Subject: Strut channel nuts for our installation crews

Hello,

Our electricians hang conduit, cable tray and boxes from strut channel, and bolt brackets to channel frames. We need a strut channel nut: a loose nut that sits behind the channel's two inturned lips and takes a bolt or hanger rod anywhere along the slot. We expect to use 500,000 a year.

One nut has to serve both channels that we stock. The 1-1/2 in framing channel has 32.8 mm between its inside walls, and the 41.3 mm strut (MFMA-4) has 36.3 mm. Both have a 22.2 mm slot. We can reach an open end of every run. The bolts and rods are 3/8-16 UNC-2A to ASME B1.1, grade 2, and rods must be able to run right through the nut so that we can set their height.

Much of the work is overhead with the slot facing down. A nut lying in place on the lips must not drop out before its bolt arrives, wherever it has slid between the walls. The fitter has one hand free and no second spanner, so the nut has to stop itself turning. Nobody can see which way up it lies, so that must not matter, and the bolt must start by hand.

Our torque wrenches are set to 19 ft lb (26 N m), with dry bolts. The nut must take that without yielding or stripping, and then carry a working pull of 4.45 kN straight out of the slot.

The nuts go up ladders in boxes of 100. Please keep the nuts in a box to 6.5 kg.

They are used indoors, in dry or damp rooms, and should not rust there.

Regards,
Site purchasing

The designer's answer:

**1. What the wrench and the channel ask for**

The wrench loads the nut harder than the hung weight does. With a torque factor of 0.2 for a dry bolt, 25.8 N m / (0.2 × 9.525 mm) gives a clamp force of 13.5 kN, over three times the 4.45 kN working pull. The nut is therefore sized as a short beam across the slot, pulled at its middle by 13.5 kN.

The channels set the other limits:
- The nut must enter a 32.8 mm space.
- It must still reach both lips when it lies against one wall of a 36.3 mm space.
- It must jam against the walls before it can spin in either.

**2. Slide in from the end, or twist in through the slot**

A twist-in nut can be fitted anywhere, but it has to be narrower than the 22.2 mm slot, say 21 mm. Before its bolt arrives it can turn back in line with the slot and fall out. It also has little steel beside the hole: 21 − 9.5 = 11.5 mm. In the plate chosen below, that would bring the skin to about 600 MPa at the clamp force.

Every run has a reachable open end, so the nut slides in from there. It can then be wider than the slot whichever way it is turned while lying flat. A round plate would do that too, but would spin with the bolt. A square stops itself with its corners and needs no spring or tooth for that.

**3. One square for two channels: 31.75 mm**

The width is 1-1/4 in, 31.75 mm, both ways.
- In the narrow channel it leaves 32.8 − 31.75 = 1.05 mm of play. A 1-5/16 in square, 33.3 mm, would not go in.
- In the wide strut, pushed against one wall, it still covers the far lip by 31.75 − (36.3 + 22.2)/2 = 2.5 mm. A 1-1/8 in square would miss that lip by 0.7 mm and could drop.
- Centred, it overlaps each lip by 4.8 mm.

The corners have a 1 mm radius, which leaves 44.1 mm across them. That is more than either channel's width, so the nut cannot spin. It turns about 2 degrees in the narrow channel and just under 10 in the wide one before two corners meet the walls. The radius removes the sharp points and is small enough to keep that stop early.

**4. Thickness: 5/16 in**

I take the lips' reactions at the middle of each overlap, 27 mm apart. This is on the safe side, as a bending nut bears nearer the slot's edges. The thread spreads its load round the hole, which shortens each lever by about 2.7 mm.

- Moment: 13.5 kN / 2 × (13.5 − 2.7) mm = 73 N m.
- Section beside the hole: (31.75 − 9.525) × 7.94² / 6 = 233 mm³.
- Skin stress: 73,000 / 233 = about 310 MPa.

A 1/4 in plate would have a section of only 149 mm³ and reach about 490 MPa. A 3/8 in plate would be stronger, but would weigh about 71 g a nut, or 7.1 kg a box. The 5/16 in plate, 7.94 mm, gives 59 g.

**5. Steel: S355, not hardened**

S235 would yield at 310 MPa. S355 stays at 0.88 of its yield, averaged across the section; the hole's edge, by the handbook factor for a hole in a bent plate, sees at least half as much again, about 470 MPa, and yields locally. With no teeth to bite into the lips, the nut needs no hard surface, so heat treatment is left out. Soft steel also needs no baking after plating.

**6. A thread that starts from either face**

The hole is tapped 3/8-16 UNC-2B right through, so a rod can pass. It is drawn at the 9.525 mm major diameter, with the thread called out separately.

Both faces are flat, and both have a 90 degree countersink 10.3 mm across. That is wider than the bolt, so it guides the tip into the first turn, and the nut works either way up. Each countersink runs 1.15 mm deep to the crests of an 8.0 mm core. Between them remain 7.94 − 2.3 = 5.6 mm, or 3.5 full turns.

- The nut's thread shears over about π × 9.525 × 5.6 × 0.7 = 117 mm², taking the thread's root as 0.7 of the pitch. At 0.6 × 470 MPa it strips at about 33 kN.
- A grade 2 bolt breaks at about 50 mm² × 510 MPa = 25.5 kN.
- At the largest core the standard allows, 8.15 mm, the bolt's own thread gives way at about that same pull.

All of these are well above the 13.5 kN clamp force. Larger countersinks would use up turns that a plate this thin cannot spare.

**7. Shaped for a strip and a press**

Sawing and drilling half a million blanks a year would be slow. A progressive die makes them from pickled hot-rolled strip, edge-rolled to the nut's own width. Two sides and both faces then stay as rolled. The process asks for:
- one thickness throughout;
- a core hole no smaller than the plate is thick, so that the punch survives: 7.95 mm in 7.94 mm plate;
- edges that may be rounded: 0.5 mm on the front, where strip edge and punch rollover lie, and 0.4 mm on the burr side.

**Making**

1. Pierce the core hole.
2. Coin the back countersink, which also presses the hole's break-out inward, and size the core to 8.0 mm.
3. Part the nut from the strip with a blade whose flared ends take off the corners.
4. Countersink the front and tap, in one set-up from the front.
5. Tumble to remove burrs and finish the edges.
6. Barrel-plate with zinc and passivate yellow. The tap leaves room for the coat.
7. Gauge the thread after plating, then count into boxes.

The nut itself has no bought parts. Channel, bracket, washer and bolt belong to the installation.

**Assembly on site**

1. Slide the nut into the channel's open end, either face toward the lips.
2. Move it to its place.
3. Lay the bracket or a square washer over the slot.
4. Start the bolt by hand and run it through the whole nut, clear of the channel's back.
5. See that the nut bears on both lips, then tighten.

**Check against the brief**

| Target | Verdict |
|---|---|
| Fits both channels | Met: 1.05 mm of play in the narrower |
| Stays on the lips until its bolt arrives | Missed in a deep channel: lying flat, it has 2.5 mm of cover at the worst position, but knocked on edge, it can still drop |
| Stops itself turning | Met: 44.1 mm over corners against 36.3 mm |
| One hand free | Missed unless the slot faces down; even there it isn't shown, as only the nut's weight, about 0.6 N, resists the starting bolt's push until the spring below is added |
| Either way up, bolt starts by hand | Either way up: met, as both faces are flat and countersunk. Starting by hand: to be tested on plated threads |
| Rod runs right through | Met: threaded through |
| 26 N m, dry bolt | Missed at the hole's edge, which sees at least about 470 MPa against a yield of 355; the average beside the hole is about 310. Before release, a stronger steel must be chosen and tested, or the buyer asked whether local yielding is allowed. Stripping has ample margin: about 25 kN against 13.5 kN |
| 4.45 kN working pull | To be tested on a tightened joint; the pull alone gives only about 103 MPa |
| 6.5 kg per 100 | Met: 5.9 kg, bare nuts; that leaves 65 − 59 = 6 g for each spring, to be checked once it is chosen |
| No rust indoors | To be tested on plated samples |

On a tightened joint, most of the pull eases the squeeze between bracket and lips instead of adding to the bolt's load. If all of it did add, the skin would yield, but the section would be at just under four fifths of the moment that folds it. The share that does add must be worked out from the stiffness of lips, bracket and nut, and the steel chosen to suit.

**Trade-offs I accept**

- An oiled bolt at the same wrench setting clamps with about 18 kN. The skin beside the hole then yields, though the section does not fold. Bolts should go in dry.
- A bolt much stronger than grade 2 could strip the thread before it breaks.
- The pierced hole breaks out wider at the back, and it is not proven that coining closes it fully. First pieces must be sectioned. If it closed none, I estimate that the thread would still hold about 24 kN.
- A nut can be slid in flat only from an end. In a deep channel one might be passed through the slot on edge and tipped flat.
- The zinc suits indoor use, not weather.

**Still open**

- Along the channel only friction holds the nut. Unless the slot faces down, a finger must hold it until the bolt catches. The fitter's one free hand is then busy with the bolt.
- In a deep channel, a nut knocked on edge could drop out through the slot and hurt someone below. Before release, a separate light spring that sits on either face and lets a rod through must be added to press the nut onto the lips from behind, and tried in both channels; it also frees the fitter's finger. Its height, its force and its hold on the nut have to be worked out from the depths of both channels, which the brief doesn't give. The model still lacks this spring.

design.py (build123d, millimetres) builds the pieces and their assembly, and ends with product, the parts list, where each made piece names the folder of its shop programs. Its other words: bodies: what moves as one, the first standing still; order: each copy with the way it comes from, and how far; stands: false if it is held, hung or bolted down; mounted: what a wall, door or bench holds; part_of: the larger machine; carries: the load of its use; yearly: how many are made in a year; spec: the ratings, loads, sizes and flows of such a product; tools: tool points with their payload.

FILE: design.py
from build123d import *


WIDTH = 1.25 * IN  # slides but cannot turn in 41.3 strut (MFMA-4) or 1-1/2 in channel; spans the 22.2 mouth
THICKNESS = 5 / 16 * IN  # leaves three and a half full turns between the countersinks
CORNER_R = 1.0
FRONT_EDGE_R = 0.5  # rolled strip edge and punch rollover, no larger than tumbling leaves
BACK_EDGE_R = 0.4  # burr side, tumbled
THREAD_D = 3 / 8 * IN  # 3/8-16 UNC-2B to ASME B1.1, for the bolt or hanger rod
THREAD_PITCH = IN / 16
COUNTERSINK_D = 10.3  # leads the bolt in; runs 1.15 deep to the thread's crests
COUNTERSINK_ANGLE = 90
WORKING_PULL = 4450


def make_nut():
    with BuildPart() as nut:
        with BuildSketch():
            RectangleRounded(WIDTH, WIDTH, CORNER_R)
        extrude(amount=THICKNESS)
        fillet(nut.edges().group_by(Axis.Z)[-1], FRONT_EDGE_R)
        fillet(nut.edges().group_by(Axis.Z)[0], BACK_EDGE_R)
        front = Plane.XY.offset(THICKNESS)
        back = -Plane.XY  # flat and countersunk too, so that the nut goes in either way up
        with Locations(front, back):
            CounterSinkHole(THREAD_D / 2, COUNTERSINK_D / 2, counter_sink_angle=COUNTERSINK_ANGLE)
    return nut.part


if __name__ == "__main__":
    nut = make_nut()
    assembly = Compound(children=[
        Location((0, THICKNESS / 2, WIDTH / 2), (90, 0, 0)) * nut,  # Nut-1
    ])

product = {
    "name": "Square strut channel nut, 3/8-16",
    "yearly": 500000,
    "pieces": {
        "Nut": {
            "folder": "nut",
            "material": "structural steel S355",  # unhardened, as it has no teeth; for a bolt at 19 ft lb
            "finish": "#c0a07c zinc",  # electroplated, with an iridescent yellow passivation
            "threads": [{"male": False, "d": THREAD_D, "pitch": THREAD_PITCH,
                         "from": [0, 0, THICKNESS], "to": [0, 0, 0]}],
        },
    },
    "bodies": {"nut": ["Nut-1"]},
    "order": [{"put": ["Nut-1"]}],
    "part_of": "strut channel framing",
    "stands": False,
    "mounted": ["Nut-1"],  # slides in the channel until a bolt clamps it across the two lips
    "carries": [{"on": ["Nut-1"], "newtons": WORKING_PULL, "way": [0, -1, 0]}],
    "spec": {
        "size": [WIDTH, THICKNESS, WIDTH],
        "grams": 59,
        "mates": [
            ["Nut-1", "3/8-16 UNC"],
            ["Nut-1", "strut nut"],  # on both lips of 41.3 strut; slid in from the end, not the 35 x 20 twist-in kind
        ],
        "swap": {"pull": [1, 0, 0], "grip": "Nut-1", "live": False, "tools": True},  # out along the channel
        # The pull enters all round the thread, not at one point
        "loads": [{"on": "Nut-1", "newtons": WORKING_PULL, "way": [0, -1, 0], "at": [0, 0, WIDTH / 2]}],
    },
}
